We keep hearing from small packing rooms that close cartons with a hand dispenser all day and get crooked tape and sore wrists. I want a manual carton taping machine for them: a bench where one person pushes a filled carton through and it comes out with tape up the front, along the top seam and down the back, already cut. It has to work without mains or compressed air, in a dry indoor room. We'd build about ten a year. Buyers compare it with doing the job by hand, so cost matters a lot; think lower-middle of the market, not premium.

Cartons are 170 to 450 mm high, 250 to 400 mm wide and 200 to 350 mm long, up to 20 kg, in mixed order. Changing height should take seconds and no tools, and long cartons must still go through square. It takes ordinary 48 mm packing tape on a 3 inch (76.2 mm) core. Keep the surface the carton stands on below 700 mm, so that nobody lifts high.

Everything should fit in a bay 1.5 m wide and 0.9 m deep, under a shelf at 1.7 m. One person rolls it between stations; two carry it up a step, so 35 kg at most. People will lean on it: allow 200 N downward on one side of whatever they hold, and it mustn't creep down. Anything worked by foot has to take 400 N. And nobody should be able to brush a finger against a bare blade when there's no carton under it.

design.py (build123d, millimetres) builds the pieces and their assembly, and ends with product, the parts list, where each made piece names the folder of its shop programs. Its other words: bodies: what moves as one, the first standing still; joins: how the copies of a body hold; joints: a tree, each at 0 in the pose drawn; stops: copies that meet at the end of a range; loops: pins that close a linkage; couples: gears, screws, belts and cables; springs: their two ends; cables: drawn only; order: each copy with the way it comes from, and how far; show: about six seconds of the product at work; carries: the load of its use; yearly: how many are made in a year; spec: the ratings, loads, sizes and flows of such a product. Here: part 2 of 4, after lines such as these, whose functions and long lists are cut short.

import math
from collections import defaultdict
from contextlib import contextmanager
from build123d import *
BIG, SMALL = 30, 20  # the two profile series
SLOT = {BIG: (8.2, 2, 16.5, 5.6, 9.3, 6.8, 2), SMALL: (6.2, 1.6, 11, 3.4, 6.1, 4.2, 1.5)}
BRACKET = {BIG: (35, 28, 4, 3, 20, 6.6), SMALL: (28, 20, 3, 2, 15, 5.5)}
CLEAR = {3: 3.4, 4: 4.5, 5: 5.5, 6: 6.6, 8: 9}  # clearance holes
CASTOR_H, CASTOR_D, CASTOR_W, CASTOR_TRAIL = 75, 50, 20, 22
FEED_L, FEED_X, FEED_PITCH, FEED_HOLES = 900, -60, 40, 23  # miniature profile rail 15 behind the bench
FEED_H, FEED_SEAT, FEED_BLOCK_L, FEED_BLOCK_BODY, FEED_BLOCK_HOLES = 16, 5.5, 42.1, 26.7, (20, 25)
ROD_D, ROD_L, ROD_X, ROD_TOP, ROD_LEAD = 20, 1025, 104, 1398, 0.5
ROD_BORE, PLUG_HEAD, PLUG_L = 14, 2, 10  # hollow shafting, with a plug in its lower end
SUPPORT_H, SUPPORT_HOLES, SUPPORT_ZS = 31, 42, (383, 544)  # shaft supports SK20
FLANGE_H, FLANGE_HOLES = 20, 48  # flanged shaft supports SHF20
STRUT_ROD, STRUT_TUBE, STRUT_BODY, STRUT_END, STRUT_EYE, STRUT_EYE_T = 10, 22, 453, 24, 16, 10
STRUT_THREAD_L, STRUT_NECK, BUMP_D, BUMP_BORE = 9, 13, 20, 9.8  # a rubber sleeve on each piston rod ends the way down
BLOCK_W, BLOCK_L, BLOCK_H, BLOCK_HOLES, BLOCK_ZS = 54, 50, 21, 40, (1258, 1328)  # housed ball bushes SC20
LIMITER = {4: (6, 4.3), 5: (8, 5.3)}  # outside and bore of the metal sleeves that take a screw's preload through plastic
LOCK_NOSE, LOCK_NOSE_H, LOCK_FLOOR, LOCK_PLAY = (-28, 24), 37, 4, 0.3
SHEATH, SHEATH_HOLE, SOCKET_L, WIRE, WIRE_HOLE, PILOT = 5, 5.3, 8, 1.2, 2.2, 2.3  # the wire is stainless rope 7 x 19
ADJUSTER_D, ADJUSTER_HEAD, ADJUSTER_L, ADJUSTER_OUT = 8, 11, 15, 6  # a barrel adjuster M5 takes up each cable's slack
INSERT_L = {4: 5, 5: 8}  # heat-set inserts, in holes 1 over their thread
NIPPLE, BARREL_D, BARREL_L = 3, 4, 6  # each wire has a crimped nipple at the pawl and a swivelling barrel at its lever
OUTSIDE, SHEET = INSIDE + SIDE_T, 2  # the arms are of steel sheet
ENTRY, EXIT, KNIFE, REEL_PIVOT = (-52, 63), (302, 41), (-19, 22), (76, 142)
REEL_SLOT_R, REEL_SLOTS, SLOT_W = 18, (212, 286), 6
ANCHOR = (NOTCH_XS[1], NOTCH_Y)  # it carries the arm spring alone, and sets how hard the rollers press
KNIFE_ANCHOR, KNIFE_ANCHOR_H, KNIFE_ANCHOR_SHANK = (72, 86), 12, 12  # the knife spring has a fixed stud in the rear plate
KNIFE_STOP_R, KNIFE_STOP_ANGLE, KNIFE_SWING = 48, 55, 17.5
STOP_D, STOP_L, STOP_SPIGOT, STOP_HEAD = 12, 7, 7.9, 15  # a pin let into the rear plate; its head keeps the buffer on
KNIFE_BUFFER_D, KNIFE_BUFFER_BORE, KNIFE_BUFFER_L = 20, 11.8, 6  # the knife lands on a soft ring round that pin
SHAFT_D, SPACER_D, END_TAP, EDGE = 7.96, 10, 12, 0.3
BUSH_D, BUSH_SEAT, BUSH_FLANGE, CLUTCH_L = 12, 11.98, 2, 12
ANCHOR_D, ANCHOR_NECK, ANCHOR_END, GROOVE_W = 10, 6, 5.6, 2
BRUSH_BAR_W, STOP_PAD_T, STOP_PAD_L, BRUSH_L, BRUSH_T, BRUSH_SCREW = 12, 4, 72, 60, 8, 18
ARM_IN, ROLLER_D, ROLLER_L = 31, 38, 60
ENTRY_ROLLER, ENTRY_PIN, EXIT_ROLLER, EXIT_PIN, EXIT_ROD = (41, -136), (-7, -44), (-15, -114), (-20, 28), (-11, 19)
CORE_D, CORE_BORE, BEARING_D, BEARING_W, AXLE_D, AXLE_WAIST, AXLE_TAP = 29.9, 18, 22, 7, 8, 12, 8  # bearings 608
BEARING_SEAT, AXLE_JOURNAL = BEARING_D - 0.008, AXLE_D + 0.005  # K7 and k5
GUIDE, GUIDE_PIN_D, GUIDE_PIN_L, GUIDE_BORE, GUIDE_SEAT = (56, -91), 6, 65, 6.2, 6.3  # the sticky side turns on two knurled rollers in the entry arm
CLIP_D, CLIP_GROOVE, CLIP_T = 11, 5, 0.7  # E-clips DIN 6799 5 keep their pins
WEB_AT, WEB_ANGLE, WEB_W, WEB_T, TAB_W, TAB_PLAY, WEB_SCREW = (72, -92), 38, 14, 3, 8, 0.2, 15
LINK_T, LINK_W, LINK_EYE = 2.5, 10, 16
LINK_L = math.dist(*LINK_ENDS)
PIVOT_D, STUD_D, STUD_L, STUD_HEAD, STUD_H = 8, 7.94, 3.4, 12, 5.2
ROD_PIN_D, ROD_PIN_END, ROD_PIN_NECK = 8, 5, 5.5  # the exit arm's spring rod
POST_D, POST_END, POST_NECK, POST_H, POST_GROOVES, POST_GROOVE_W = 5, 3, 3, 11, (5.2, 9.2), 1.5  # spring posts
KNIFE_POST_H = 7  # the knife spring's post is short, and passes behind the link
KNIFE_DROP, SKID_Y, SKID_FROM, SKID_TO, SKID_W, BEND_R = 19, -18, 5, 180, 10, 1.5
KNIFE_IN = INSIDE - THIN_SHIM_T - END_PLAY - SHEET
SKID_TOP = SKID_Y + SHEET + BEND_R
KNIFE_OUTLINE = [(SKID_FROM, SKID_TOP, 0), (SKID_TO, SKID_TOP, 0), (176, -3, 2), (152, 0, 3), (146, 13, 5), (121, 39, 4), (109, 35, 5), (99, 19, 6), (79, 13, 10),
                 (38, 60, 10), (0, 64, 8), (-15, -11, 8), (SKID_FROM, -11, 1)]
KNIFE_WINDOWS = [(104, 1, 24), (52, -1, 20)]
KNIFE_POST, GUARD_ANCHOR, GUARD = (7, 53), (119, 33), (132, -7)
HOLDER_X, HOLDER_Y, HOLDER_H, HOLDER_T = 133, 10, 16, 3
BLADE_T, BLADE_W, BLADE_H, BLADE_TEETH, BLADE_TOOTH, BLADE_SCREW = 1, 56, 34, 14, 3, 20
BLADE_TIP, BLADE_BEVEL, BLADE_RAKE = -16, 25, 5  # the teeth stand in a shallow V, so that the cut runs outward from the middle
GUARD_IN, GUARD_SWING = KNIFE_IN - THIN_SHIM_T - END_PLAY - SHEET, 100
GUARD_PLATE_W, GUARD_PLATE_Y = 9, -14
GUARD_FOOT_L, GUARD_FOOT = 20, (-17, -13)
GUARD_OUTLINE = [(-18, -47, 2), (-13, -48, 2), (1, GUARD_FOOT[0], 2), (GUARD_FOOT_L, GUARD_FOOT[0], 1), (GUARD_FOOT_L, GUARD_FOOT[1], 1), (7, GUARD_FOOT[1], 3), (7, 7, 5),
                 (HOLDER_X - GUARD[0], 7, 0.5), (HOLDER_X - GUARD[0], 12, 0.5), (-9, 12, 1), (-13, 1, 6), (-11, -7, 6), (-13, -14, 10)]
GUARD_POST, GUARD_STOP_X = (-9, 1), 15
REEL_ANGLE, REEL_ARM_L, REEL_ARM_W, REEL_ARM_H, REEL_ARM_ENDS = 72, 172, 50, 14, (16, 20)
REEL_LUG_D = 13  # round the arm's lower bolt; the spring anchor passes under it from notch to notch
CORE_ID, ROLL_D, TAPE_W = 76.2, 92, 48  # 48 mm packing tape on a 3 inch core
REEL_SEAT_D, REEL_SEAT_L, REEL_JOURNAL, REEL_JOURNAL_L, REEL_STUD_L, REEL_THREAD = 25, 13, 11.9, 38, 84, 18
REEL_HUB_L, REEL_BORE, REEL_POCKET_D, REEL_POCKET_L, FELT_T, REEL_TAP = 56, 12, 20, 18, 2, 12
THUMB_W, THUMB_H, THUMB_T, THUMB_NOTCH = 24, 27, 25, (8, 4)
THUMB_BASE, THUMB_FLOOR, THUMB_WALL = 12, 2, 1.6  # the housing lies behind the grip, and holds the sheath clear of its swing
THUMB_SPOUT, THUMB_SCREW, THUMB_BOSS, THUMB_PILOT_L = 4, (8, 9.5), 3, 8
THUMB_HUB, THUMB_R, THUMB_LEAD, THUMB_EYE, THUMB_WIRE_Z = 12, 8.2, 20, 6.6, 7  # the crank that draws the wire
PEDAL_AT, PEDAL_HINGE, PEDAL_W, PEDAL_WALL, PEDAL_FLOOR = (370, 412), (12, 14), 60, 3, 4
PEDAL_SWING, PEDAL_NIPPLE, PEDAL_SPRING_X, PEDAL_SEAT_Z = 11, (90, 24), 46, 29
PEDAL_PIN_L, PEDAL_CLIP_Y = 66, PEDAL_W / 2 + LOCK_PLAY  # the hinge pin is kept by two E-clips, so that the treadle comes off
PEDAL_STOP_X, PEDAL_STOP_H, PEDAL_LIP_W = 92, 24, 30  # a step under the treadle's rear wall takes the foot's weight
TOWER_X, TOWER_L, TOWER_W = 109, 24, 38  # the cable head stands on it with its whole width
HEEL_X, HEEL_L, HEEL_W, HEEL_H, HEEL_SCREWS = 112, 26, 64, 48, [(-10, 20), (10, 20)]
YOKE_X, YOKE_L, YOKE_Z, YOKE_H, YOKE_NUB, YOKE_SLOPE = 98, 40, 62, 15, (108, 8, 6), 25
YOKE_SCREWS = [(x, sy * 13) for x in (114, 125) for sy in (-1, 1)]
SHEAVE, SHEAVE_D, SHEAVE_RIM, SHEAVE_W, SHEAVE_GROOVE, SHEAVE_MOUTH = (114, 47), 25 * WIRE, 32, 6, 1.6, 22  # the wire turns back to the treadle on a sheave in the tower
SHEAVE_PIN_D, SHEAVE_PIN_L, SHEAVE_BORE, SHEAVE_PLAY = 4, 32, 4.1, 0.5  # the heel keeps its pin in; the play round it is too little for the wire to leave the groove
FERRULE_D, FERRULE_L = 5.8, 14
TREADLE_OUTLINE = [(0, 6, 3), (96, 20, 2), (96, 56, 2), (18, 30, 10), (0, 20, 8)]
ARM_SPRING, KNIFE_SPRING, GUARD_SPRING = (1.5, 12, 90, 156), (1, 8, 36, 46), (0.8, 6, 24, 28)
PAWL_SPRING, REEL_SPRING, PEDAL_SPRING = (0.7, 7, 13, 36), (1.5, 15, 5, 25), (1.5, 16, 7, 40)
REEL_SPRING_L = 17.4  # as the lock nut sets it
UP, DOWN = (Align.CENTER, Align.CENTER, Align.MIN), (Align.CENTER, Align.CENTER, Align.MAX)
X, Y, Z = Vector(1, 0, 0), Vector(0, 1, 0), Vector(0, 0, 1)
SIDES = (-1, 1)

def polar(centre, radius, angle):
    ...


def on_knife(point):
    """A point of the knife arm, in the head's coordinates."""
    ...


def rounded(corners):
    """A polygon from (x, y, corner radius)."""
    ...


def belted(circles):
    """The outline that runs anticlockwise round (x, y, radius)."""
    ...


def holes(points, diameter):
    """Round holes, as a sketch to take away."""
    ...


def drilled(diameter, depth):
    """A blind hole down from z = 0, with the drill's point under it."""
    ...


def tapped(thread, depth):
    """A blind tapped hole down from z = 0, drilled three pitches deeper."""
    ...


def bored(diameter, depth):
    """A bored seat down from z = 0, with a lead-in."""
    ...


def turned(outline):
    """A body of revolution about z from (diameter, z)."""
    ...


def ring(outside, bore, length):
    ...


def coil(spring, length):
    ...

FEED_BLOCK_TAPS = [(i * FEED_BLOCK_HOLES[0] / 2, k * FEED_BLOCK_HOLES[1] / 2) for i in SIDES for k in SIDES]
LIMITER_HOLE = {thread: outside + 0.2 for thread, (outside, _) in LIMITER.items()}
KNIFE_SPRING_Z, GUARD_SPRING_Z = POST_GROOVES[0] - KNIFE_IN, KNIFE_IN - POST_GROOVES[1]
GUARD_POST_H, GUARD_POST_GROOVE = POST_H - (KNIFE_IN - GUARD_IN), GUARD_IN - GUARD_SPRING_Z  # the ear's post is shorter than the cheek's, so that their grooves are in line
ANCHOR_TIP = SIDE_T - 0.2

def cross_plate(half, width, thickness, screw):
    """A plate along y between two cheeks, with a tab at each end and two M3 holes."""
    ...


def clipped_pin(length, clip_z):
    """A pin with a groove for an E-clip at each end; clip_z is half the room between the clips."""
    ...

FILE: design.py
def make_spring_rod():
    with BuildPart() as rod:
        Cylinder(ROD_PIN_D / 2, 2 * ARM_IN)
        Cylinder(ROD_PIN_END / 2, 2 * (ARM_IN + SHEET))
        with Locations((0, 0, -GROOVE_W / 2)):
            add(ring(ROD_PIN_D, ROD_PIN_NECK, GROOVE_W), mode=Mode.SUBTRACT)
    return rod.part


def make_roller_core():
    with BuildPart() as core:
        Cylinder(CORE_D / 2, ROLLER_L)
        chamfer(core.edges().filter_by(GeomType.CIRCLE), EDGE)
        Hole(CORE_BORE / 2)
        with Locations(Location((0, 0, ROLLER_L / 2)), Location((0, 0, -ROLLER_L / 2), (180, 0, 0))):
            add(bored(BEARING_SEAT, BEARING_W), mode=Mode.SUBTRACT)
    return core.part


TYRE_BORE = 30


def make_roller_tyre():
    return ring(ROLLER_D, TYRE_BORE, ROLLER_L)


def make_roller_axle():
    with BuildPart() as axle:
        Cylinder(AXLE_JOURNAL / 2, 2 * ARM_IN)
        chamfer(axle.edges().filter_by(GeomType.CIRCLE), EDGE)
        Cylinder(AXLE_WAIST / 2, ROLLER_L - 2 * BEARING_W)
        with Locations(Location((0, 0, ARM_IN)), Location((0, 0, -ARM_IN), (180, 0, 0))):
            add(tapped(4, AXLE_TAP), mode=Mode.SUBTRACT)
    return axle.part


def make_arm_link():
    with BuildPart() as link:
        with BuildSketch():
            Rectangle(LINK_L, LINK_W, align=(Align.MIN, Align.CENTER))
            with Locations((0, 0), (LINK_L, 0)):
                Circle(LINK_EYE / 2)
                Circle(PIVOT_D / 2, mode=Mode.SUBTRACT)
        extrude(amount=LINK_T)
    return link.part


PIVOT_STUD = [(STUD_HEAD, 0), (STUD_HEAD, STUD_H - STUD_L), (STUD_D, STUD_H - STUD_L), (STUD_D, STUD_H - EDGE), (STUD_D - 2 * EDGE, STUD_H)]


def make_pivot_stud():
    """Its head lies on z = 0."""
    with BuildPart() as stud:
        add(turned([(0, 0), *PIVOT_STUD, (0, STUD_H)]))
        Hole(4 / 2)
    return stud.part


def spring_post(height, groove):
    with BuildPart() as post:
        Cylinder(POST_D / 2, height, align=UP)
        Cylinder(POST_END / 2, SHEET, align=DOWN)
        with Locations((0, 0, groove - POST_GROOVE_W / 2)):
            add(ring(POST_D, POST_NECK, POST_GROOVE_W), mode=Mode.SUBTRACT)
    return post.part


def make_knife_post():
    return spring_post(KNIFE_POST_H, POST_GROOVES[0])


def make_spring_post():
    return spring_post(POST_H, POST_GROOVES[1])


def make_guard_post():
    return spring_post(GUARD_POST_H, GUARD_POST_GROOVE)


STOP_HEAD_T = STOP_L - KNIFE_BUFFER_L
STOP_PIN = [(STOP_HEAD - 2 * EDGE, 0), (STOP_HEAD, EDGE), (STOP_HEAD, STOP_HEAD_T), (STOP_D, STOP_HEAD_T), (STOP_D, STOP_L - EDGE), (STOP_D - 2 * EDGE, STOP_L),
            (STOP_SPIGOT, STOP_L), (STOP_SPIGOT, STOP_L + ANCHOR_TIP - EDGE), (STOP_SPIGOT - 2 * EDGE, STOP_L + ANCHOR_TIP)]


def make_stop_pin():
    """Its spigot points to +z."""
    with BuildPart() as pin:
        add(turned([(0, 0), *STOP_PIN, (0, STOP_L + ANCHOR_TIP)]))
        Hole(5 / 2)
    return pin.part


def make_knife_buffer():
    return ring(KNIFE_BUFFER_D, KNIFE_BUFFER_BORE, KNIFE_BUFFER_L)


GUARD_STOP = polar(polar(GUARD, GUARD_STOP_X, GUARD_SWING), GUARD_FOOT[1] + POST_D / 2, GUARD_SWING + 90)


def knife_blank(front):
    """The flat part of a knife cheek, above its skid."""
    with BuildSketch(mode=Mode.PRIVATE) as blank:
        add(rounded(KNIFE_OUTLINE))
        Circle(PIVOT_D / 2, mode=Mode.SUBTRACT)
        for x, y, diameter in KNIFE_WINDOWS:
            add(holes([(x, y)], diameter), mode=Mode.SUBTRACT)
        add(holes([GUARD], CLEAR[4]), mode=Mode.SUBTRACT)
        with Locations((HOLDER_X + HOLDER_T / 2, HOLDER_Y)):
            Rectangle(HOLDER_T + TAB_PLAY, TAB_W + TAB_PLAY, mode=Mode.SUBTRACT)
        if front:
            add(holes([GUARD_ANCHOR, GUARD_STOP], POST_END + TAB_PLAY), mode=Mode.SUBTRACT)
            add(holes([polar((0, 0), KNIFE_STOP_R, KNIFE_STOP_ANGLE)], KNIFE_BUFFER_D + 2), mode=Mode.SUBTRACT)  # the buffer goes in through it
        else:  # the knife spring's post and the buffer's slot
            add(holes([KNIFE_POST], POST_END + TAB_PLAY), mode=Mode.SUBTRACT)
            SlotArc(Edge.make_circle(KNIFE_STOP_R, Plane.XY, KNIFE_STOP_ANGLE - KNIFE_SWING + 0.3, KNIFE_STOP_ANGLE - 0.3), KNIFE_BUFFER_D + 0.5, mode=Mode.SUBTRACT)
    return blank.sketch


def knife_cheek(front):
    """The skid is bent toward +z."""
    with BuildPart() as cheek:
        extrude(knife_blank(front), amount=SHEET, dir=Z)
        with BuildSketch(Plane.YZ.offset(SKID_FROM)):
            with Locations((SKID_TOP, SHEET + BEND_R)):
                Circle(SHEET + BEND_R)
                Circle(BEND_R, mode=Mode.SUBTRACT)
                Rectangle(SKID_W, SKID_W, align=(Align.MAX, Align.MAX), mode=Mode.INTERSECT)
            with Locations((SKID_Y, SHEET + BEND_R)):
                Rectangle(SHEET, SKID_W - SHEET - BEND_R, align=(Align.MIN, Align.MIN))
        extrude(amount=SKID_TO - SKID_FROM)
    return cheek.part


def make_front_knife_cheek():
    return knife_cheek(True)


def make_rear_knife_cheek():
    with BuildPart() as cheek:
        add(knife_cheek(False))
        mirror(about=Plane.XY, mode=Mode.REPLACE)
    return cheek.part


def make_blade_holder():
    return cross_plate(KNIFE_IN, HOLDER_H, HOLDER_T, BLADE_SCREW)


BLADE_FLANK = BLADE_W / BLADE_TEETH / 2
BLADE_EDGE = [(k * BLADE_FLANK, BLADE_TOOTH * (1 - k % 2) + (abs(k) - 1) * BLADE_FLANK * math.tan(math.radians(BLADE_RAKE))) for k in range(-BLADE_TEETH, BLADE_TEETH + 1)]
BLADE_HOLES = [(s * BLADE_SCREW, HOLDER_Y - BLADE_TIP) for s in SIDES]


def blade_blank():
    with BuildSketch(mode=Mode.PRIVATE) as blank:
        Polygon(*BLADE_EDGE, (BLADE_W / 2, BLADE_H), (-BLADE_W / 2, BLADE_H), align=None)
        add(holes(BLADE_HOLES, CLEAR[3]), mode=Mode.SUBTRACT)
    return blank.sketch


def make_blade():
    """The teeth point to -y; both flanks of each are ground sharp from above, down into the gullets."""
    run = Vector(0, math.hypot(BLADE_FLANK, BLADE_TOOTH) / BLADE_FLANK / math.tan(math.radians(BLADE_BEVEL)), 1) * BLADE_T
    with BuildPart() as blade:
        extrude(blade_blank(), amount=BLADE_T, dir=Z)
        with BuildSketch():
            Polygon(*BLADE_EDGE[::-1], (-BLADE_W / 2, -BLADE_H), (BLADE_W / 2, -BLADE_H), align=None)
        extrude(amount=run.length, dir=run.normalized(), mode=Mode.SUBTRACT)
    return blade.part


def make_guard_ear():
    with BuildPart() as ear:
        with BuildSketch():
            add(rounded(GUARD_OUTLINE))
            Circle(PIVOT_D / 2, mode=Mode.SUBTRACT)
            add(holes([GUARD_POST], POST_END + TAB_PLAY), mode=Mode.SUBTRACT)
        extrude(amount=SHEET)
    return ear.part


def make_guard_plate():
    with BuildPart() as plate:
        Box(GUARD_PLATE_W, 2 * GUARD_IN, SHEET, align=(Align.MIN, Align.CENTER, Align.MIN))
    return plate.part


# where each extension spring is hooked: two (x, y, z, diameter of the pin)
ARM_HOOKS = (*ANCHOR, 0, ANCHOR_D), (EXIT[0] + EXIT_ROD[0], EXIT[1] + EXIT_ROD[1], 0, ROD_PIN_D)
KNIFE_HOOKS = (*KNIFE_ANCHOR, KNIFE_SPRING_Z, ANCHOR_D), (*on_knife(KNIFE_POST), KNIFE_SPRING_Z, POST_D)
GUARD_HOOKS = (*on_knife(GUARD_ANCHOR), GUARD_SPRING_Z, POST_D), (*on_knife((GUARD[0] + GUARD_POST[0], GUARD[1] + GUARD_POST[1])), GUARD_SPRING_Z, POST_D)


def spring_ends(hooks):
    a, b = (Vector(hook[:3]) for hook in hooks)
    way = (b - a).normalized()
    return a + way * hooks[0][3] / 2, b - way * hooks[1][3] / 2


def fitted(hooks):
    a, b = spring_ends(hooks)
    return (b - a).length


def make_arm_spring():
    return coil(ARM_SPRING, fitted(ARM_HOOKS))


def make_knife_spring():
    return coil(KNIFE_SPRING, fitted(KNIFE_HOOKS))


def make_guard_spring():
    return coil(GUARD_SPRING, fitted(GUARD_HOOKS))


# ================================================================ reel
REEL_ARM_HOLES = [(-REEL_SLOT_R, CLEAR[5]), (0, CLEAR[5]), (REEL_ARM_L, CLEAR[6])]


def make_reel_arm():
    """A channel along x from its pivot."""
    with BuildPart() as arm:
        with BuildSketch(Plane.YZ.offset(-REEL_ARM_ENDS[0])):
            half = REEL_ARM_W / 2
            add(rounded([(-half, 0, BEND_R + SHEET), (half, 0, BEND_R + SHEET), (half, REEL_ARM_H, 0), (half - SHEET, REEL_ARM_H, 0), (half - SHEET, SHEET, BEND_R),
                         (SHEET - half, SHEET, BEND_R), (SHEET - half, REEL_ARM_H, 0), (-half, REEL_ARM_H, 0)]))
        extrude(amount=REEL_ARM_L + sum(REEL_ARM_ENDS))
        with Locations((-REEL_SLOT_R, 0)):
            Cylinder(REEL_LUG_D / 2, SHEET, align=UP)
        for x, diameter in REEL_ARM_HOLES:
            with Locations((x, 0, SHEET)):
                Hole(diameter / 2)
    return arm.part


REEL_STUD = [(REEL_SEAT_D, 0), (REEL_SEAT_D, REEL_SEAT_L), (REEL_JOURNAL, REEL_SEAT_L), (REEL_JOURNAL, REEL_SEAT_L + REEL_JOURNAL_L - EDGE),
             (REEL_JOURNAL - 2 * EDGE, REEL_SEAT_L + REEL_JOURNAL_L), (8, REEL_SEAT_L + REEL_JOURNAL_L), (8, REEL_STUD_L - 1), (6, REEL_STUD_L)]


def make_reel_stud():
    with BuildPart() as stud:
        add(turned([(0, 0), *REEL_STUD, (0, REEL_STUD_L)]))
        with Locations(Location((0, 0, 0), (180, 0, 0))):
            add(tapped(6, REEL_TAP), mode=Mode.SUBTRACT)
    return stud.part


REEL_GRIP, REEL_LEAD, REEL_RIM = 75.5, 1.5, (79, 6)  # the roll is pushed on as far as the rim
REEL_WAIST, REEL_WAIST_ZS, LEAF_ANGLES, LEAF_PILOT_L = 67, (8, 50), (90, 270), 11  # two leaf springs in the hub's waist grip cores of 76 to 77.5
LEAF_T, LEAF_W, LEAF_ROOT, LEAF_TAIL, LEAF_R, LEAF_HOLES = 0.6, 10, 13, 4, 2.5, (3.2, 9.2)
LEAF_RISE, LEAF_FALL, LEAF_FREE, LEAF_BITE = 12, 25, 5, 0.2  # its slopes as fitted, how much steeper it stands when free, and how far its crest sinks into the card
LEAF_Z = REEL_WAIST_ZS[1] - 0.5  # the whole leaf lies in the waist, and its tail is free to sink
SCALLOP_AT, SCALLOP_R, SCALLOP_DEPTH, SCALLOP_ANGLES = 67, 45, 2, (30, 150, 270)  # three scallops leave a lobed boss on the hub's face
REEL_HUB = [(REEL_RIM[0], 0), REEL_RIM, (REEL_GRIP, REEL_RIM[1]), (REEL_GRIP, REEL_HUB_L - REEL_LEAD), (REEL_GRIP - 2 * REEL_LEAD, REEL_HUB_L)]
LEAF_SEATS = [Rot(0, 0, angle) * Location((REEL_WAIST / 2, 0, LEAF_Z), (0, 90, 0)) for angle in LEAF_ANGLES]


def make_reel_hub():
    with BuildPart() as hub:
        add(turned([(0, 0), *REEL_HUB, (0, REEL_HUB_L)]))
        with Locations((0, 0, REEL_WAIST_ZS[0])):
            add(ring(REEL_GRIP, REEL_WAIST, REEL_WAIST_ZS[1] - REEL_WAIST_ZS[0]), mode=Mode.SUBTRACT)
        with Locations(*[seat * Pos(x, 0, 0) for seat in LEAF_SEATS for x in LEAF_HOLES]):
            add(drilled(PILOT, LEAF_PILOT_L), mode=Mode.SUBTRACT)
        with Locations((0, 0, REEL_HUB_L)):
            CounterBoreHole(REEL_BORE / 2, REEL_POCKET_D / 2, REEL_POCKET_L)
        with Locations(*[(*polar((0, 0), SCALLOP_AT, angle), REEL_HUB_L) for angle in SCALLOP_ANGLES]):
            Cylinder(SCALLOP_R, SCALLOP_DEPTH, align=DOWN, mode=Mode.SUBTRACT)
    return hub.part


LEAF_MIDDLE_R, LEAF_TURNS = LEAF_R + LEAF_T / 2, (LEAF_RISE, -LEAF_RISE - LEAF_FALL)
LEAF_CREST = (CORE_ID - REEL_WAIST) / 2 + LEAF_BITE
LEAF_RAMP = (LEAF_CREST - LEAF_T - 2 * LEAF_MIDDLE_R * (1 - math.cos(math.radians(LEAF_RISE)))) / math.sin(math.radians(LEAF_RISE))


def make_reel_leaf():
    """Its root lies on z = 0; the roll slides up its ramp along x."""
    with BuildPart() as leaf:
        with BuildLine(Plane.XZ) as middle:
            run = Line((0, LEAF_T / 2), (LEAF_ROOT, LEAF_T / 2))
            for turn, length in zip(LEAF_TURNS, (LEAF_RAMP, LEAF_TAIL)):
                bend = JernArc(run @ 1, run % 1, LEAF_MIDDLE_R, turn)
                run = Line(bend @ 1, bend @ 1 + bend % 1 * length)
        with BuildSketch(Plane.YZ):
            Rectangle(LEAF_W, LEAF_T, align=(Align.CENTER, Align.MIN))
        sweep(path=middle.line)
        with Locations(*[(x, 0, LEAF_T) for x in LEAF_HOLES]):
            Hole(CLEAR[3] / 2)
    return leaf.part


def make_felt_ring():
    return ring(REEL_SEAT_D, REEL_BORE + 0.5, FELT_T)


def make_reel_spring():
    return coil(REEL_SPRING, REEL_SPRING_L)


# ================================================================ thumb release and pedal
THUMB_CRANK = polar((0, 0), THUMB_R, 270 - THUMB_LEAD)
THUMB_SEAT = Vector(SOCKET_L - THUMB_SPOUT - THUMB_W / 2, THUMB_CRANK[1], THUMB_WIRE_Z)  # the floor of the ferrule's socket


def make_thumb_housing():
    """A cup round the crank, with its floor on the side plate at z = 0."""
    spout = FERRULE_D + LOCK_PLAY + 2 * THUMB_WALL
    with BuildPart() as housing:
        with BuildSketch():
            RectangleRounded(THUMB_W, THUMB_H, 4)
            with Locations((THUMB_SEAT.X, THUMB_SEAT.Y)):
                RectangleRounded(SOCKET_L, spout, 1, align=(Align.MAX, Align.CENTER))
            Circle(LIMITER_HOLE[5] / 2, mode=Mode.SUBTRACT)
        extrude(amount=THUMB_BASE)
        with BuildSketch(Plane.XY.offset(THUMB_FLOOR)):
            RectangleRounded(THUMB_W - 2 * THUMB_WALL, THUMB_H - 2 * THUMB_WALL, 2)
            with Locations((THUMB_SEAT.X + THUMB_WALL, THUMB_SEAT.Y + spout / 2)):  # a solid corner for the ferrule
                Rectangle(THUMB_W, THUMB_H, align=(Align.MAX, Align.MAX), mode=Mode.SUBTRACT)
            with Locations(Vector(THUMB_SCREW) - Vector(1, 1) * THUMB_BOSS):  # and one for the screw
                Rectangle(THUMB_W, THUMB_H, align=(Align.MIN, Align.MIN), mode=Mode.SUBTRACT)
        extrude(amount=THUMB_BASE, mode=Mode.SUBTRACT)
        with Locations(THUMB_SCREW):
            Cylinder(PILOT / 2, THUMB_PILOT_L, align=UP, mode=Mode.SUBTRACT)
        with Locations(Location(THUMB_SEAT, (0, 90, 0))):
            Cylinder((FERRULE_D + LOCK_PLAY) / 2, SOCKET_L, align=DOWN, mode=Mode.SUBTRACT)
            Cylinder(WIRE_HOLE / 2 + 0.3, 2 * THUMB_WALL, align=UP, mode=Mode.SUBTRACT)
    return housing.part


def make_thumb_lever():
    """Crank and grip, with 0.3 of play to the housing and to the washer; the side plate is z = 0."""
    with BuildPart() as lever:
        with BuildSketch(Plane.XY.offset(THUMB_FLOOR + LOCK_PLAY)):
            add(belted([(0, 0, THUMB_HUB / 2), (*THUMB_CRANK, THUMB_EYE / 2)]))
        extrude(amount=THUMB_BASE - THUMB_FLOOR)
        with BuildSketch(Plane.XY.offset(THUMB_BASE + LOCK_PLAY)):
            RectangleRounded(THUMB_W, THUMB_H, 4)
            with Locations((0, THUMB_H / 2)):  # the notch stands upright while the pawl is in
                RectangleRounded(THUMB_NOTCH[0], 2 * THUMB_NOTCH[1], 1, mode=Mode.SUBTRACT)
        extrude(amount=THUMB_T - THUMB_BASE - 2 * LOCK_PLAY)
        with BuildSketch(Plane.XY.offset(THUMB_WIRE_Z)):  # the crank is forked, and the wire runs straight to its barrel at every angle
            with Locations(THUMB_CRANK):
                Circle(THUMB_R)
            Circle(THUMB_HUB / 2 + 0.1, mode=Mode.SUBTRACT)
        extrude(amount=WIRE_HOLE / 2, both=True, mode=Mode.SUBTRACT)
        with Locations((*THUMB_CRANK, THUMB_WIRE_Z + BARREL_L / 2)):
            Cylinder((BARREL_D + LOCK_PLAY) / 2, THUMB_BASE, align=DOWN, mode=Mode.SUBTRACT)
        Hole((LIMITER[5][0] + LOCK_PLAY) / 2)
    return lever.part


def trodden(point, angle=PEDAL_SWING):
    """Where a point (x, z) of the treadle lies when it is down."""
    x, z = point[0] - PEDAL_HINGE[0], point[1] - PEDAL_HINGE[1]
    return polar(PEDAL_HINGE, math.hypot(x, z), math.degrees(math.atan2(z, x)) - angle)


PEDAL_INSIDE = PEDAL_W - 2 * PEDAL_WALL
PEG_D, PEG_L, PEDAL_SLOT, PEDAL_LUG_D, PEDAL_LUG_W = 12, 5, 2.6, 10, BARREL_L + 4
PEDAL_WELL, DRIVER_D = (76, 101), 5  # the lug sinks into a window of the floor; a hole in the rear side lets a driver reach the barrel's screw
HEEL_GRIP, YOKE_GRIP, PEDAL_SCREW_REACH = 3, 6, 17  # under the heads of the screws, and from there to the floor of their pilots
PEDAL_BARREL, PEDAL_AXIS, SHEAVE_AXIS = (Vector(x, 0, z) for x, z in (PEDAL_NIPPLE, PEDAL_HINGE, SHEAVE))
YOKE_WAY = Vector(-math.cos(math.radians(YOKE_SLOPE)), 0, math.sin(math.radians(YOKE_SLOPE)))  # the wire runs straight from the sheave into its sheath


def on_sheave(angle):
    x, z = polar(SHEAVE, SHEAVE_D / 2, angle)
    return Vector(x, 0, z)


def wire_exit(nipple):
    """The angle at which the wire leaves the sheave for a barrel at (x, z)."""
    return math.degrees(math.atan2(nipple[1] - SHEAVE[1], nipple[0] - SHEAVE[0]) + math.acos(SHEAVE_D / 2 / math.dist(SHEAVE, nipple)))


def wire_length(nipple):
    """Round the sheave and on to that barrel."""
    angle = wire_exit(nipple)
    return math.radians(90 - YOKE_SLOPE - angle) * SHEAVE_D / 2 + math.dist(polar(SHEAVE, SHEAVE_D / 2, angle), nipple)


PEDAL_PULL = wire_length(trodden(PEDAL_NIPPLE)) - wire_length(PEDAL_NIPPLE)
WIRE_ENTRY = on_sheave(90 - YOKE_SLOPE)
YOKE_SEAT = WIRE_ENTRY + YOKE_WAY * ((YOKE_X - WIRE_ENTRY.X) / YOKE_WAY.X - SOCKET_L)  # the floor of the ferrule's socket


def make_sheave():
    with BuildPart() as sheave:
        Cylinder(SHEAVE_RIM / 2, SHEAVE_W, align=UP)
        with Locations((0, 0, (SHEAVE_W - SHEAVE_GROOVE) / 2)):
            add(ring(SHEAVE_RIM, SHEAVE_D - WIRE, SHEAVE_GROOVE), mode=Mode.SUBTRACT)
        Hole(SHEAVE_BORE / 2)
    return sheave.part


def make_pedal_pin():
    return clipped_pin(PEDAL_PIN_L, PEDAL_CLIP_Y)


def make_pedal_base():
    width, toe = PEDAL_INSIDE - 1, PEDAL_HINGE[0] - 6
    low = trodden(PEDAL_NIPPLE)
    with BuildPart() as base:
        with BuildSketch(Plane.XZ):
            Polygon((toe, 0), (TOWER_X, 0), (TOWER_X, PEDAL_STOP_H), (PEDAL_STOP_X, PEDAL_STOP_H), PEDAL_HINGE, (toe, PEDAL_HINGE[1]), align=None)
        extrude(amount=width / 2, both=True)
        with Locations((toe + 12, 0, PEDAL_FLOOR)):  # a tray between the hinge block and the step
            Box(PEDAL_STOP_X - toe - 12, width - 2 * PEDAL_WALL, PEDAL_STOP_H, align=(Align.MIN, Align.CENTER, Align.MIN), mode=Mode.SUBTRACT)
        with Locations((sum(PEDAL_WELL) / 2, 0, 0)):
            Box(PEDAL_WELL[1] - PEDAL_WELL[0], PEDAL_LUG_W + 2, PEDAL_STOP_H, align=UP, mode=Mode.SUBTRACT)
        with Locations(Location((PEDAL_NIPPLE[0], 0, PEDAL_NIPPLE[1]), (-90, 0, 0))):  # the driver's way
            Cylinder(DRIVER_D / 2, width, align=UP, mode=Mode.SUBTRACT)
        with Locations(Location((PEDAL_HINGE[0], 0, PEDAL_HINGE[1]), (90, 0, 0))):
            Cylinder(6, width)
            Cylinder(GUIDE_BORE / 2, width, mode=Mode.SUBTRACT)
        with Locations((TOWER_X, 0, 0)):
            Box(TOWER_L, TOWER_W, YOKE_Z, align=(Align.MIN, Align.CENTER, Align.MIN))
        with BuildSketch(Plane.XZ):  # the sheave's room, open toward the treadle
            SlotCenterPoint((TOWER_X, SHEAVE[1]), SHEAVE, SHEAVE_RIM + 2 * SHEAVE_PLAY)
            with Locations((SHEAVE[0], YOKE_Z)):
                Rectangle(SHEAVE_MOUTH, SHEAVE_W)
        extrude(amount=SHEAVE_W / 2 + SHEAVE_PLAY, both=True, mode=Mode.SUBTRACT)
        with BuildSketch(Plane.XZ):  # a slot for the wire's whole sweep
            Polygon((low[0], low[1] - PEDAL_SLOT), polar(SHEAVE, SHEAVE_RIM / 2 + 2 * SHEAVE_PLAY, wire_exit(low)), SHEAVE, (low[0], SHEAVE[1]), align=None)
        extrude(amount=PEDAL_SLOT / 2, both=True, mode=Mode.SUBTRACT)
        with Locations(Location((SHEAVE[0], TOWER_W / 2, SHEAVE[1]), (-90, 0, 0))):
            add(drilled(SHEAVE_BORE, SHEAVE_PIN_L), mode=Mode.SUBTRACT)
        with Locations((PEDAL_SPRING_X, 0, PEDAL_FLOOR)):
            Cylinder(PEG_D / 2, PEG_L, align=UP)
        with Locations(*[(x, y, YOKE_Z) for x, y in YOKE_SCREWS]):
            Hole(PILOT / 2, PEDAL_SCREW_REACH - YOKE_GRIP)
        with Locations(*[Location((TOWER_X + TOWER_L, y, z), (0, 90, 0)) for y, z in HEEL_SCREWS]):
            Cylinder(PILOT / 2, PEDAL_SCREW_REACH - HEEL_GRIP, align=DOWN, mode=Mode.SUBTRACT)
    return base.part

def make_treadle():
    end = TREADLE_OUTLINE[1][0]
    landing = [trodden((x, PEDAL_STOP_H), -PEDAL_SWING) for x in (TOWER_X, PEDAL_STOP_X + 3)]  # the rear wall's edge, level when it is down
    with BuildPart() as treadle:
        with BuildSketch(Plane.XZ) as outside:
            add(rounded(TREADLE_OUTLINE))
        extrude(amount=PEDAL_W / 2, both=True)
        with BuildSketch(Plane.XZ):  # hollow underneath
            add(rounded([(5, 0, 0), (landing[0][0], 0, 0), (*landing[0], 0), (*landing[1], 0), (landing[1][0], 43, 2), (19, 24, 6), (5, 18, 4)]))
        extrude(amount=PEDAL_INSIDE / 2, both=True, mode=Mode.SUBTRACT)
        with Locations((PEDAL_SPRING_X, 0, PEDAL_SEAT_Z)):  # the spring's seat
            Cylinder(PEDAL_SPRING[1] / 2 + 1, YOKE_Z, align=UP)
            Cone(PEG_D / 2 - 1.5, PEG_D / 2, PEG_L, align=DOWN)
        with BuildSketch(Plane.XZ):  # the lug that draws the wire
            add(belted([(*PEDAL_NIPPLE, PEDAL_LUG_D / 2), (PEDAL_NIPPLE[0], YOKE_Z, PEDAL_LUG_D)]))
        extrude(amount=PEDAL_LUG_W / 2, both=True)
        extrude(outside.sketch, amount=PEDAL_W / 2, both=True, mode=Mode.INTERSECT)  # both are trimmed to the tread
        with BuildSketch(Plane.XZ):  # a lip that rests under the cable head
            add(rounded([(end - 3, 46, 0), (end, 46, 0), (YOKE_X + 3, YOKE_Z - 6, 1), (YOKE_X + 3, YOKE_Z, 0), (end, YOKE_Z, 1), (end - 3, 54, 0)]))
        extrude(amount=PEDAL_LIP_W / 2, both=True)
        with BuildSketch(Plane.XZ):  # a slot for the wire's whole sweep
            start = (PEDAL_NIPPLE[0] - PEDAL_LUG_D / 2 - 1, PEDAL_NIPPLE[1] - 4)
            Polygon((start[0], 0), (TOWER_X, 0), polar(start, 70, 55), start, align=None)
        extrude(amount=PEDAL_SLOT / 2, both=True, mode=Mode.SUBTRACT)
        with Locations(Location((PEDAL_NIPPLE[0], 0, PEDAL_NIPPLE[1]), (90, 0, 0))):
            Cylinder((BARREL_D + LOCK_PLAY) / 2, 2 * BARREL_L, mode=Mode.SUBTRACT)
        with Locations(Location((PEDAL_NIPPLE[0], PEDAL_LUG_W / 2, PEDAL_NIPPLE[1]), (-90, 0, 0))):  # the barrel and its driver go in here
            Cylinder(DRIVER_D / 2, PEDAL_W / 2, align=UP, mode=Mode.SUBTRACT)
        with BuildSketch(Plane.XZ):  # the lip passes on both sides of the sheave
            add(belted([(*centre, SHEAVE_RIM / 2 + 2 * SHEAVE_PLAY) for centre in (SHEAVE, trodden(SHEAVE, -PEDAL_SWING))]))
        extrude(amount=SHEAVE_W / 2 + 3 * SHEAVE_PLAY, both=True, mode=Mode.SUBTRACT)
        with Locations(Location((PEDAL_HINGE[0], 0, PEDAL_HINGE[1]), (90, 0, 0))):
            Cylinder(GUIDE_BORE / 2, PEDAL_W, mode=Mode.SUBTRACT)
    return treadle.part


def make_pedal_heel():
    """It wraps round the tower, and keeps the pedal from rolling over."""
    room = TOWER_X + TOWER_L - HEEL_X
    with BuildPart() as heel:
        with BuildSketch():
            with Locations((HEEL_L / 2, 0)):
                RectangleRounded(HEEL_L, HEEL_W, 2)
            Rectangle(2 * room, TOWER_W + 2 * LOCK_PLAY, mode=Mode.SUBTRACT)
        extrude(amount=HEEL_H)
        with Locations(*[Location((HEEL_L, y, z), (0, 90, 0)) for y, z in HEEL_SCREWS]):
            CounterBoreHole(CLEAR[3] / 2, 7 / 2, HEEL_L - room - HEEL_GRIP)
    return heel.part


def make_cable_head():
    origin = Vector(YOKE_X, 0, YOKE_Z)
    with BuildPart() as head:
        with BuildSketch(Plane.XZ):
            add(rounded([(0, 0, 0.5), (YOKE_L - 6, 0, 1), (YOKE_L, YOKE_H, 1), (0, YOKE_H, 1)]))
        extrude(amount=TOWER_W / 2, both=True)
        with Locations((YOKE_NUB[0] - YOKE_X, 0, YOKE_H)):
            Cone(YOKE_NUB[1] / 2 + 1, YOKE_NUB[1] / 2 - 1, YOKE_NUB[2], align=UP)
        with Locations(Plane(YOKE_SEAT - origin, z_dir=YOKE_WAY)):  # the ferrule's socket, and the wire's straight way to the sheave
            Cylinder((FERRULE_D + LOCK_PLAY) / 2, FERRULE_L, align=UP, mode=Mode.SUBTRACT)
            Cylinder(PEDAL_SLOT / 2, YOKE_L, align=DOWN, mode=Mode.SUBTRACT)
        with Locations(SHEAVE_AXIS - origin):  # a recess for the sheave's crown
            Box(SHEAVE_RIM / 2, SHEAVE_W + 2 * SHEAVE_PLAY, SHEAVE_RIM + 2 * SHEAVE_PLAY, mode=Mode.SUBTRACT)
        with Locations(*[(x - YOKE_X, y, YOKE_H) for x, y in YOKE_SCREWS]):
            CounterBoreHole(CLEAR[3] / 2, 6.5 / 2, YOKE_H - YOKE_GRIP)
    return head.part


def make_pedal_spring():
    return coil(PEDAL_SPRING, PEDAL_SEAT_Z - PEDAL_FLOOR)


# ================================================================ bought parts
BUTTON = {3: (5.7, 1.65, 2), 4: (7.6, 2.2, 2.5), 5: (9.5, 2.75, 3), 6: (10.5, 3.3, 4)}  # ISO 7380: head, height, key
CAP = {3: (5.5, 3, 2.5), 4: (7, 4, 3), 5: (8.5, 5, 4), 6: (10, 6, 5)}  # ISO 4762
SUNK = {5: (11.2, 3.1, 3), 6: (13.4, 3.7, 4), 8: (17.9, 4.95, 5)}  # ISO 10642
HEXAGON = {5: (8, 3.5, 4.7, 6.2), 8: (13, 5.3, 6.8, 9.2)}  # across flats; height of a bolt's head, of a nut, of a lock nut


def socket_screw(thread, length, head, top, key):
    """head: its outline as (diameter, z), from the shank outward."""
    with BuildPart() as screw:
        add(turned([(0, -length), (0.8 * thread, -length), (thread, 0.1 * thread - length), *head, (0, top)]))
        with BuildSketch(Plane.XY.offset(top)):
            RegularPolygon(key / 2, 6, major_radius=False)
        extrude(amount=-0.6 * key, mode=Mode.SUBTRACT)
    return screw.part


def make_button_screw(thread, length):
    head, height, key = BUTTON[thread]
    return socket_screw(thread, length, [(thread, 0), (head, 0), (head, 0.15 * height), (0.9 * head, 0.45 * height), (0.72 * head, 0.78 * height), (0.5 * head, height)], height, key)


def make_cap_screw(thread, length):
    head, height, key = CAP[thread]
    return socket_screw(thread, length, [(thread, 0), (head, 0), (head, 0.9 * height), (0.9 * head, height)], height, key)


def make_sunk_screw(thread, length):
    head, height, key = SUNK[thread]
    return socket_screw(thread, length, [(thread, -height), (head, 0)], 0, key)


def make_hexagon_bolt(thread, length):
    with BuildPart() as bolt:
        with BuildSketch():
            RegularPolygon(HEXAGON[thread][0] / 2, 6, major_radius=False)
        extrude(amount=HEXAGON[thread][1])
        Cylinder(thread / 2, length, align=DOWN)
    return bolt.part


def make_tapping_screw(length):
    with BuildPart() as screw:
        add(turned([(0, -length), (0.6, -length), (2.9, 2.3 - length), (2.9, 0), (5.5, 0), (5.5, 1.4), (3.6, 2.4), (0, 2.4)]))
        with Locations((0, 0, 2.4)):
            Box(3, 0.7, 1.4, align=DOWN, mode=Mode.SUBTRACT)
            Box(0.7, 3, 1.4, align=DOWN, mode=Mode.SUBTRACT)
    return screw.part


def make_nut(thread):
    flats, _, height, _ = HEXAGON[thread]
    with BuildPart() as nut:
        with BuildSketch():
            RegularPolygon(flats / 2, 6, major_radius=False)
        extrude(amount=height)
        Hole(thread / 2)
    return nut.part


def make_lock_nut(thread):
    flats, _, height, over_all = HEXAGON[thread]
    with BuildPart() as nut:
        add(make_nut(thread))
        with Locations((0, 0, height)):
            Cone(0.47 * flats, 0.4 * flats, over_all - height, align=UP)
        Hole(thread / 2)
    return nut.part


def make_insert(thread):
    return turned([(thread, 0), (thread, -INSERT_L[thread]), (thread + 1, -INSERT_L[thread]), (thread + 1, 0)])


def make_e_clip():
    """DIN 6799; it is open toward +x."""
    with BuildPart() as clip:
        with BuildSketch():
            Circle(CLIP_D / 2)
            Circle(CLIP_GROOVE / 2, mode=Mode.SUBTRACT)
            Rectangle(CLIP_D, 4.1, align=(Align.MIN, Align.CENTER), mode=Mode.SUBTRACT)
        extrude(amount=CLIP_T)
    return clip.part


def make_cable_adjuster():
    floor = ADJUSTER_HEAD - SOCKET_L
    return turned([(WIRE_HOLE, -ADJUSTER_L), (5, -ADJUSTER_L), (5, 0), (ADJUSTER_D, 0), (ADJUSTER_D, ADJUSTER_HEAD), (SHEATH_HOLE, ADJUSTER_HEAD), (SHEATH_HOLE, floor), (WIRE_HOLE, floor)])


HAMMER = {BIG: (16, 7.8, 4.2, 1.8, 1.6), SMALL: (10, 5.8, 3.1, 1, 1.3)}  # length, width, thickness, bevel, neck


def make_hammer_nut(size, thread):
    """Drawn tight: it bears on the lips at z = 0, and the slot runs along x."""
    length, width, thick, bevel, neck = HAMMER[size]
    with BuildPart() as nut:
        with BuildSketch(Plane.YZ):
            Polygon((-length / 2, 0), (-length / 2, bevel - thick), (bevel - length / 2, -thick), (length / 2 - bevel, -thick), (length / 2, bevel - thick), (length / 2, 0), align=None)
        extrude(amount=width / 2, both=True)
        with BuildSketch() as plan:
            Rectangle(width, length)
            fillet([v for v in plan.vertices() if v.X * v.Y > 0], width * 0.45)
        extrude(amount=-thick, mode=Mode.INTERSECT)
        with BuildSketch() as collar:
            Rectangle(width, width)
            fillet([v for v in collar.vertices() if v.X * v.Y > 0], width * 0.45)
        extrude(amount=neck)
        Hole(thread / 2)
    return nut.part


def make_sliding_nut():
    """M6, for the 20 series."""
    with BuildPart() as nut:
        with BuildSketch(Plane.YZ):
            Polygon((-5, 0), (-5, -2), (-3.5, -3.5), (3.5, -3.5), (5, -2), (5, 0), (3.05, 0), (3.05, 1), (-3.05, 1), (-3.05, 0), align=None)
        extrude(amount=6, both=True)
        Hole(6 / 2)
    return nut.part


def make_corner_bracket(size):
    """Die-cast, with its seats on z = 0 and x = 0."""
    leg, width, wall, rib, screw, slot = BRACKET[size]
    with BuildPart() as bracket:
        with BuildSketch(Plane.XZ):
            Polygon((0, 0), (leg, 0), (leg, wall + 1), (leg - 4, wall + 1), (wall + 1, leg - 4), (wall + 1, leg), (0, leg), align=None)
        extrude(amount=width / 2, both=True)
        with Locations((wall, 0, wall)):
            Box(leg, width - 2 * rib, leg, align=(Align.MIN, Align.CENTER, Align.MIN), mode=Mode.SUBTRACT)
        with BuildSketch(Plane.XY, Plane((0, 0, 0), x_dir=Z, z_dir=X)):
            with Locations((screw, 0)):
                SlotCenterToCenter(size / 10, slot)
        extrude(amount=wall, mode=Mode.SUBTRACT)
    return bracket.part


CASTOR_AXLE_Z, CASTOR_CUP, CASTOR_FORK_W = CASTOR_D / 2 - CASTOR_H, 5, 28


def make_castor_head():
    with BuildPart() as head:
        add(turned([(0, 15), (6, 15), (8, 14), (8, 0), (30, 0), (36, -2), (36, -CASTOR_CUP), (12, -CASTOR_CUP), (12, -CASTOR_CUP - 3.4), (17, -CASTOR_CUP - 3.4),
                    (17, -CASTOR_CUP - 5.4), (0, -CASTOR_CUP - 5.4)]))
    return head.part


def make_castor_fork():
    top = -CASTOR_CUP - 0.2
    with BuildPart() as fork:
        with BuildSketch(Plane.XZ):
            add(rounded([(-17, top, 0), (-17, -20, 8), (CASTOR_TRAIL, CASTOR_AXLE_Z - 12, 8), (42, -34, 8), (46, -17, 3), (24, -13, 10), (17, top, 0)]))
        extrude(amount=CASTOR_FORK_W / 2, both=True)
        with Locations((0, 0, top)):
            Cylinder(18, 10, align=DOWN)
        with BuildSketch(Plane.XZ):
            Polygon((-15, top - 3), (-15, -CASTOR_H), (60, -CASTOR_H), (60, -22), (22, -16), (15, top - 3), align=None)
        extrude(amount=CASTOR_FORK_W / 2 - 2, both=True, mode=Mode.SUBTRACT)
        with BuildSketch(Plane.XZ):  # the brake pedal, trodden down
            add(rounded([(42, -19, 0), (47, -21, 0), (58, -34, 20), (64, -55, 0), (67, -54, 0), (61, -32, 20), (47, -13, 0)]))
        extrude(amount=CASTOR_W / 2, both=True)
        with Locations(Location((CASTOR_TRAIL, 0, CASTOR_AXLE_Z), (90, 0, 0)), Location((32, 0, -20), (90, 0, 0))):  # axle and pedal rivet
            Cylinder(3, CASTOR_FORK_W + 4)
        Cylinder(6.1, 30, mode=Mode.SUBTRACT)
    return fork.part


def make_castor_wheel():
    with BuildPart() as wheel:
        Cylinder(CASTOR_D / 2, CASTOR_W)
        fillet(wheel.edges().filter_by(GeomType.CIRCLE), 4)
        Cylinder(CASTOR_D * 0.35, CASTOR_W, mode=Mode.SUBTRACT)
        Cylinder(CASTOR_D * 0.35, CASTOR_W - 4)
        Cylinder(7, CASTOR_FORK_W - 4.4)
        Hole(3.1)
    return wheel.part


def feed_section(play):
    half, waist = 7.5 + play, 6.3 + play
    flank = [(half, -play), (half, 4.5), (waist, 5.8), (waist, 6.8), (half, 8), (half, 9.5 + play), (half - 0.5, 10 + play)]
    return rounded([(y, z, 0) for y, z in flank + [(-y, z) for y, z in flank[::-1]]])


def make_feed_rail():
    with BuildPart() as rail:
        with BuildSketch(Plane.YZ):
            add(feed_section(0))
        extrude(amount=FEED_L / 2, both=True)
        with Locations((0, 0, 10)):
            with GridLocations(FEED_PITCH, 1, FEED_HOLES, 1):
                CounterBoreHole(3.5 / 2, 6 / 2, 10 - FEED_SEAT)
    return rail.part


def make_feed_block():
    with BuildPart() as block:
        with Locations((0, 0, 4)):
            Box(FEED_BLOCK_BODY, 32, FEED_H - 4, align=UP)
            Box(FEED_BLOCK_L, 31, FEED_H - 4.6, align=UP)
        with BuildSketch(Plane.YZ):
            add(feed_section(0.05))
        extrude(amount=FEED_BLOCK_L, both=True, mode=Mode.SUBTRACT)
        with Locations(*[(x, y, FEED_H) for x, y in FEED_BLOCK_TAPS]):
            Hole(3 / 2, 4)
    return block.part


def make_ball_bush_block():
    """Its seat lies on z = 0, the rod runs along y."""
    half = [(BLOCK_W / 2, 0), (BLOCK_W / 2, 35), (14.4, 35), (11.2, 41)]
    with BuildPart() as block:
        with BuildSketch(Plane.XZ):
            Polygon(*half, *[(-x, z) for x, z in half[::-1]], align=None)
        extrude(amount=BLOCK_L / 2, both=True)
        with Locations(Location((0, 0, BLOCK_H), (90, 0, 0))):
            Cylinder(16, BLOCK_L, mode=Mode.SUBTRACT)
            Cylinder(16, 42)
            Cylinder(ROD_D / 2 + 0.02, BLOCK_L, mode=Mode.SUBTRACT)
        with GridLocations(BLOCK_HOLES, BLOCK_HOLES, 2, 2):
            Cylinder(5.2 / 2, 41, align=UP, mode=Mode.SUBTRACT)
            Cylinder(6 / 2, 12, align=UP, mode=Mode.SUBTRACT)
    return block.part


SUPPORT_BASE, SUPPORT_BODY, SUPPORT_PINCH, FLANGE_BASE, FLANGE_LUG, FLANGE_PINCH = 10, 30, 45.5, 8, 28, (15, 14)


def make_rod_plug():
    shank = ROD_BORE + 0.1
    return turned([(0, -PLUG_L), (shank - 2, -PLUG_L), (shank, 1 - PLUG_L), (shank, 0), (ROD_D - 1, 0), (ROD_D - 2, PLUG_HEAD), (0, PLUG_HEAD)])


def make_rod_support():
    """SK20: its foot lies on z = 0, the rod runs along y."""
    with BuildPart() as support:
        Box(60, 20, SUPPORT_BASE, align=UP)
        Box(SUPPORT_BODY, 20, 51, align=UP)
        with Locations(Location((0, 0, SUPPORT_H), (90, 0, 0))):
            Cylinder(ROD_D / 2, 20, mode=Mode.SUBTRACT)
        with Locations((0, 0, SUPPORT_H)):
            Box(1.5, 20, 20, align=UP, mode=Mode.SUBTRACT)
        with Locations(Location((0, 0, SUPPORT_PINCH), (0, 90, 0))):
            Cylinder(5 / 2, SUPPORT_BODY, mode=Mode.SUBTRACT)
            Cylinder(CLEAR[5] / 2, SUPPORT_BODY, align=UP, mode=Mode.SUBTRACT)
        with GridLocations(SUPPORT_HOLES, 1, 2, 1):
            Hole(CLEAR[6] / 2)
    return support.part


def make_flange_support():
    """SHF20: its flange lies on z = 0, the rod runs along z."""
    with BuildPart() as support:
        with BuildSketch():
            add(belted([(-FLANGE_HOLES / 2, 0, 6), (0, 0, 17), (FLANGE_HOLES / 2, 0, 6), (0, 0, 17)]))
        extrude(amount=FLANGE_BASE)
        Cylinder(17, FLANGE_H, align=UP)
        Box(FLANGE_LUG, 20, FLANGE_H, align=(Align.CENTER, Align.MIN, Align.MIN))
        Hole(ROD_D / 2)
        Box(1.5, 20, FLANGE_H, align=(Align.CENTER, Align.MIN, Align.MIN), mode=Mode.SUBTRACT)
        with Locations(Location((0, *FLANGE_PINCH), (0, 90, 0))):
            Cylinder(5 / 2, FLANGE_LUG, mode=Mode.SUBTRACT)
            Cylinder(CLEAR[5] / 2, FLANGE_LUG, align=UP, mode=Mode.SUBTRACT)
        with GridLocations(FLANGE_HOLES, 1, 2, 1):
            Hole(7 / 2)
    return support.part


def make_gas_spring_eye():
    """About the origin, with its pin along y and its neck toward +z."""
    with BuildPart() as eye:
        with BuildSketch(Plane.XZ):
            Circle(STRUT_EYE / 2)
            Rectangle(STRUT_NECK - 1, STRUT_END / 2, align=(Align.CENTER, Align.MIN))
            Circle(8.1 / 2, mode=Mode.SUBTRACT)
        extrude(amount=STRUT_EYE_T / 2, both=True)
        with Locations((0, 0, STRUT_END)):
            Cylinder(STRUT_NECK / 2, STRUT_THREAD_L + 5, align=DOWN)
            Hole(8 / 2, STRUT_THREAD_L + 2)
    return eye.part


def make_gas_spring_tube():
    end = STRUT_END + STRUT_BODY
    with BuildPart() as tube:
        add(turned([(0, STRUT_END), (STRUT_TUBE - 4, STRUT_END), (STRUT_TUBE, STRUT_END + 3), (STRUT_TUBE, end - 12), (STRUT_TUBE - 1.4, end - 11), (STRUT_TUBE, end - 10),
                    (STRUT_TUBE, end - 1), (STRUT_TUBE - 2, end), (STRUT_ROD + 0.2, end), (STRUT_ROD + 0.2, STRUT_END + 6), (0, STRUT_END + 6)]))
        with Locations((0, 0, STRUT_END)):
            Cylinder(8 / 2, STRUT_THREAD_L, align=DOWN)
    return tube.part


def make_gas_spring_rod():
    with BuildPart() as rod:
        with Locations((0, 0, STRUT_END)):
            Cylinder(STRUT_ROD / 2, STRUT_BODY - 5, align=UP)
            Cylinder(8 / 2, STRUT_THREAD_L, align=DOWN)
    return rod.part


def make_handle():
    with BuildPart() as handle:
        with BuildSketch(Plane.XZ):
            with BuildLine():
                Polyline((12.5, 19), (13, 15), (35, 14), (35, 12.5), (12, 11), (8.5, 10), (8.5, 0), (3, 0), (3, -SMALL), (0, -SMALL), (0, 141), (15, 141), (17, 139), (17, 134), (15.3, 132))
                Spline((15.3, 132), (15.5, 100), (15.3, 65), (12.5, 19))
            make_face()
        revolve(axis=Axis.Z)
    return handle.part


def make_brush():
    """Its back lies on x = 0; the bristles hang down and trail."""
    with BuildPart() as brush:
        with BuildSketch():
            Polygon((0, 6), (0, -7), (3, -7), (10, -30), (20, -26), (13, -7), (BRUSH_T, -7), (BRUSH_T, 6), align=None)
        extrude(amount=BRUSH_L / 2, both=True)
        with Locations(*[Location((0, 0, s * BRUSH_SCREW), (0, 90, 0)) for s in SIDES]):
            Cylinder(CLEAR[4] / 2, BRUSH_T, align=UP, mode=Mode.SUBTRACT)
    return brush.part


def make_bearing_outer_ring():
    """With its shields, which lie back from the faces."""
    with BuildPart() as outer:
        add(turned([(12.6, 0.3), (19, 0.3), (19, 0), (BEARING_D, 0), (BEARING_D, BEARING_W), (19, BEARING_W), (19, BEARING_W - 0.3), (12.6, BEARING_W - 0.3)]))
    return outer.part


WASHER = {3: (7, 3.2, 0.5), 4: (9, 4.3, 0.8), 5: (10, 5.3, 1), 6: (12, 6.4, 1.6), 8: (16, 8.4, 1.6)}  # ISO 7089: outside, bore, thickness
LARGE_WASHER = {6: (18, 6.4, 1.6), 8: (24, 8.4, 2)}  # ISO 7093
THICK_WASHER = {4: (12, 4.3, 1.6), 5: (15, 5.3, 2)}  # DIN 7349
WASHERS = {"Washer": WASHER, "Large washer": LARGE_WASHER, "Thick washer": THICK_WASHER}


def make_flanged_bush():
    with BuildPart() as bush:
        add(turned([(8, -6), (BUSH_D - 0.8, -6), (BUSH_D, -5.6), (BUSH_D, 0), (16, 0), (16, BUSH_FLANGE), (8, BUSH_FLANGE)]))
    return bush.part


TIE_OFFSET = (STRUT_TUBE + SHEATH) / 2 + 0.3


def make_cable_tie(cable=True):
    """Round the gas spring's tube at the origin and the cable beside it; its head is at the rear."""
    with BuildPart() as tie:
        with BuildSketch():
            with Locations((0, -STRUT_TUBE / 2 - 2)):
                Rectangle(6, 4)
            for grow, mode in ((1, Mode.ADD), (0, Mode.SUBTRACT)):
                if cable:
                    add(belted([(0, 0, STRUT_TUBE / 2 + grow), (TIE_OFFSET, 0, SHEATH / 2 + 0.3 + grow)]), mode=mode)
                else:
                    Circle(STRUT_TUBE / 2 + grow, mode=mode)
        extrude(amount=3.6)
    return tie.part


def make_barrel_nipple():
    """The wire passes along x."""
    with BuildPart() as barrel:
        Cylinder(BARREL_D / 2, BARREL_L)
        Cylinder(WIRE / 2 + 0.05, BARREL_D, rotation=(0, 90, 0), mode=Mode.SUBTRACT)
    return barrel.part


def make_ferrule():
    return turned([(WIRE_HOLE, 0), (FERRULE_D, 0), (FERRULE_D, FERRULE_L), (SHEATH + 0.1, FERRULE_L), (SHEATH + 0.1, 0.5), (WIRE_HOLE, 0.5)])


def make_sheave_pin():
    with BuildPart() as pin:
        Cylinder(SHEAVE_PIN_D / 2, SHEAVE_PIN_L, align=UP)
        chamfer(pin.edges().filter_by(GeomType.CIRCLE), 0.5)
    return pin.part


# ================================================================ where each copy lies, what it moves with, and how it goes in
PLACES, BODIES, JOINS, JOINTS, ORDER = defaultdict(list), defaultdict(list, frame=[]), [], [], []
CONTEXT = [{"frame": Location(), "body": "frame", "steps": ORDER}]


def at(point, z=Z, x=None):
    """A place from its origin and its z and x axes."""
    return Plane(Vector(point), x_dir=x or (Y if abs(z.X) > 0.9 else X - z * z.X), z_dir=z).location


def xyz(vector):
    return [round(value, 4) for value in vector]


def point_of(place, point=(0, 0, 0)):
    return (place * Pos(point)).position


def way_of(place, way):
    return point_of(place, way) - place.position


@contextmanager
def within(**changes):
    """What follows lies in another frame or belongs to another body."""
    CONTEXT.append({**CONTEXT[-1], **changes})
    yield
    CONTEXT.pop()


def step(copies, way, travel, then=None, **words):
    """then: a second move on the way out."""
    frame, steps = CONTEXT[-1]["frame"], CONTEXT[-1]["steps"]
    way = way_of(frame, way).normalized()
    if then:
        words["path"] = [xyz(way * travel), xyz(way_of(frame, then))]
    elif steps and "in_place" not in words:
        words.update({"from": xyz(way), "travel": travel})
    steps.append({"put": copies, **words})


@contextmanager
def aside(name, way, travel, **changes):
    """What follows is built aside, and then goes in as one."""
    steps = []
    with within(steps=steps, **changes):
        yield
    ORDER.append({"group": name, "steps": steps})
    step(["@" + name], way, travel)


def copy(piece, place, body=None):
    PLACES[piece].append(CONTEXT[-1]["frame"] * place)
    name = f"{piece}-{len(PLACES[piece])}"
    BODIES[body or CONTEXT[-1]["body"]].append(name)
    return name


def put(piece, place, travel=40, way=None, body=None, **words):
    """It comes in against its own z axis, unless a way is given."""
    name = copy(piece, place, body)
    step([name], way or way_of(place, Z), travel, **words)
    return name


def join(kind, first, *others):
    JOINS.extend([first, other, kind] for other in others)


def screw(kind, thread, length, point, out=Z, washer=None, then=None):
    """A screw on the face at point; out is the side of its head."""
    point = Vector(point)
    if washer:
        put(f"{washer} M{thread}", at(point, out), 10)
        point += out * WASHERS[washer][thread][2]
    return put(f"{kind} M{thread}x{length}", at(point, out), length + 20, then=then)


def lock_nut(point, out, washer="Washer"):
    put(f"{washer} M5", at(point, out), 15)
    put("Lock nut M5", at(Vector(point) + out * WASHERS[washer][5][2], out), 15)


def hammer_nut(size, point, out, along, thread=None):
    """It drops into the slot at point, and turns a quarter."""
    place = at(Vector(point) - out * SLOT[size][1], out, along)
    world = CONTEXT[-1]["frame"] * place
    put(f"Hammer nut {size} M{thread or (6 if size == BIG else 5)}", place, 10, turn={"at": xyz(world.position), "axis": xyz(way_of(world, Z)), "angle": 90})


def corner(size, point, first, second, side=None, nuts=2):
    """A corner bracket with a leg along each of two ways; its screws are brought in from the side. With one nut, the second leg lies on a tapped plate."""
    wall, reach = BRACKET[size][2], BRACKET[size][4]
    seats = [(Vector(point) + along * reach, out, along) for along, out in ((first, second), (second, first))]
    for seat in seats[:nuts]:
        hammer_nut(size, *seat)
    put(f"Corner bracket {size}", at(point, second, first), 30, first + second)
    for seat, out, _ in seats:
        screw(*(("Cap screw", 6, 12) if size == BIG else ("Button screw", 5, 8)), seat + out * wall, out, then=side)


def joint(name, kind, on, point, axis, moves=None, **words):
    frame = CONTEXT[-1]["frame"]
    JOINTS.append({"name": name, "type": kind, "on": on, "moves": moves or name, "at": xyz(point_of(frame, point)), "axis": xyz(way_of(frame, axis)), **words})


# ---------------------------------------------------------------- bench
HALF, REACH = BIG / 2, 60
LEGS = [(sx, sy) for sx in SIDES for sy in SIDES]
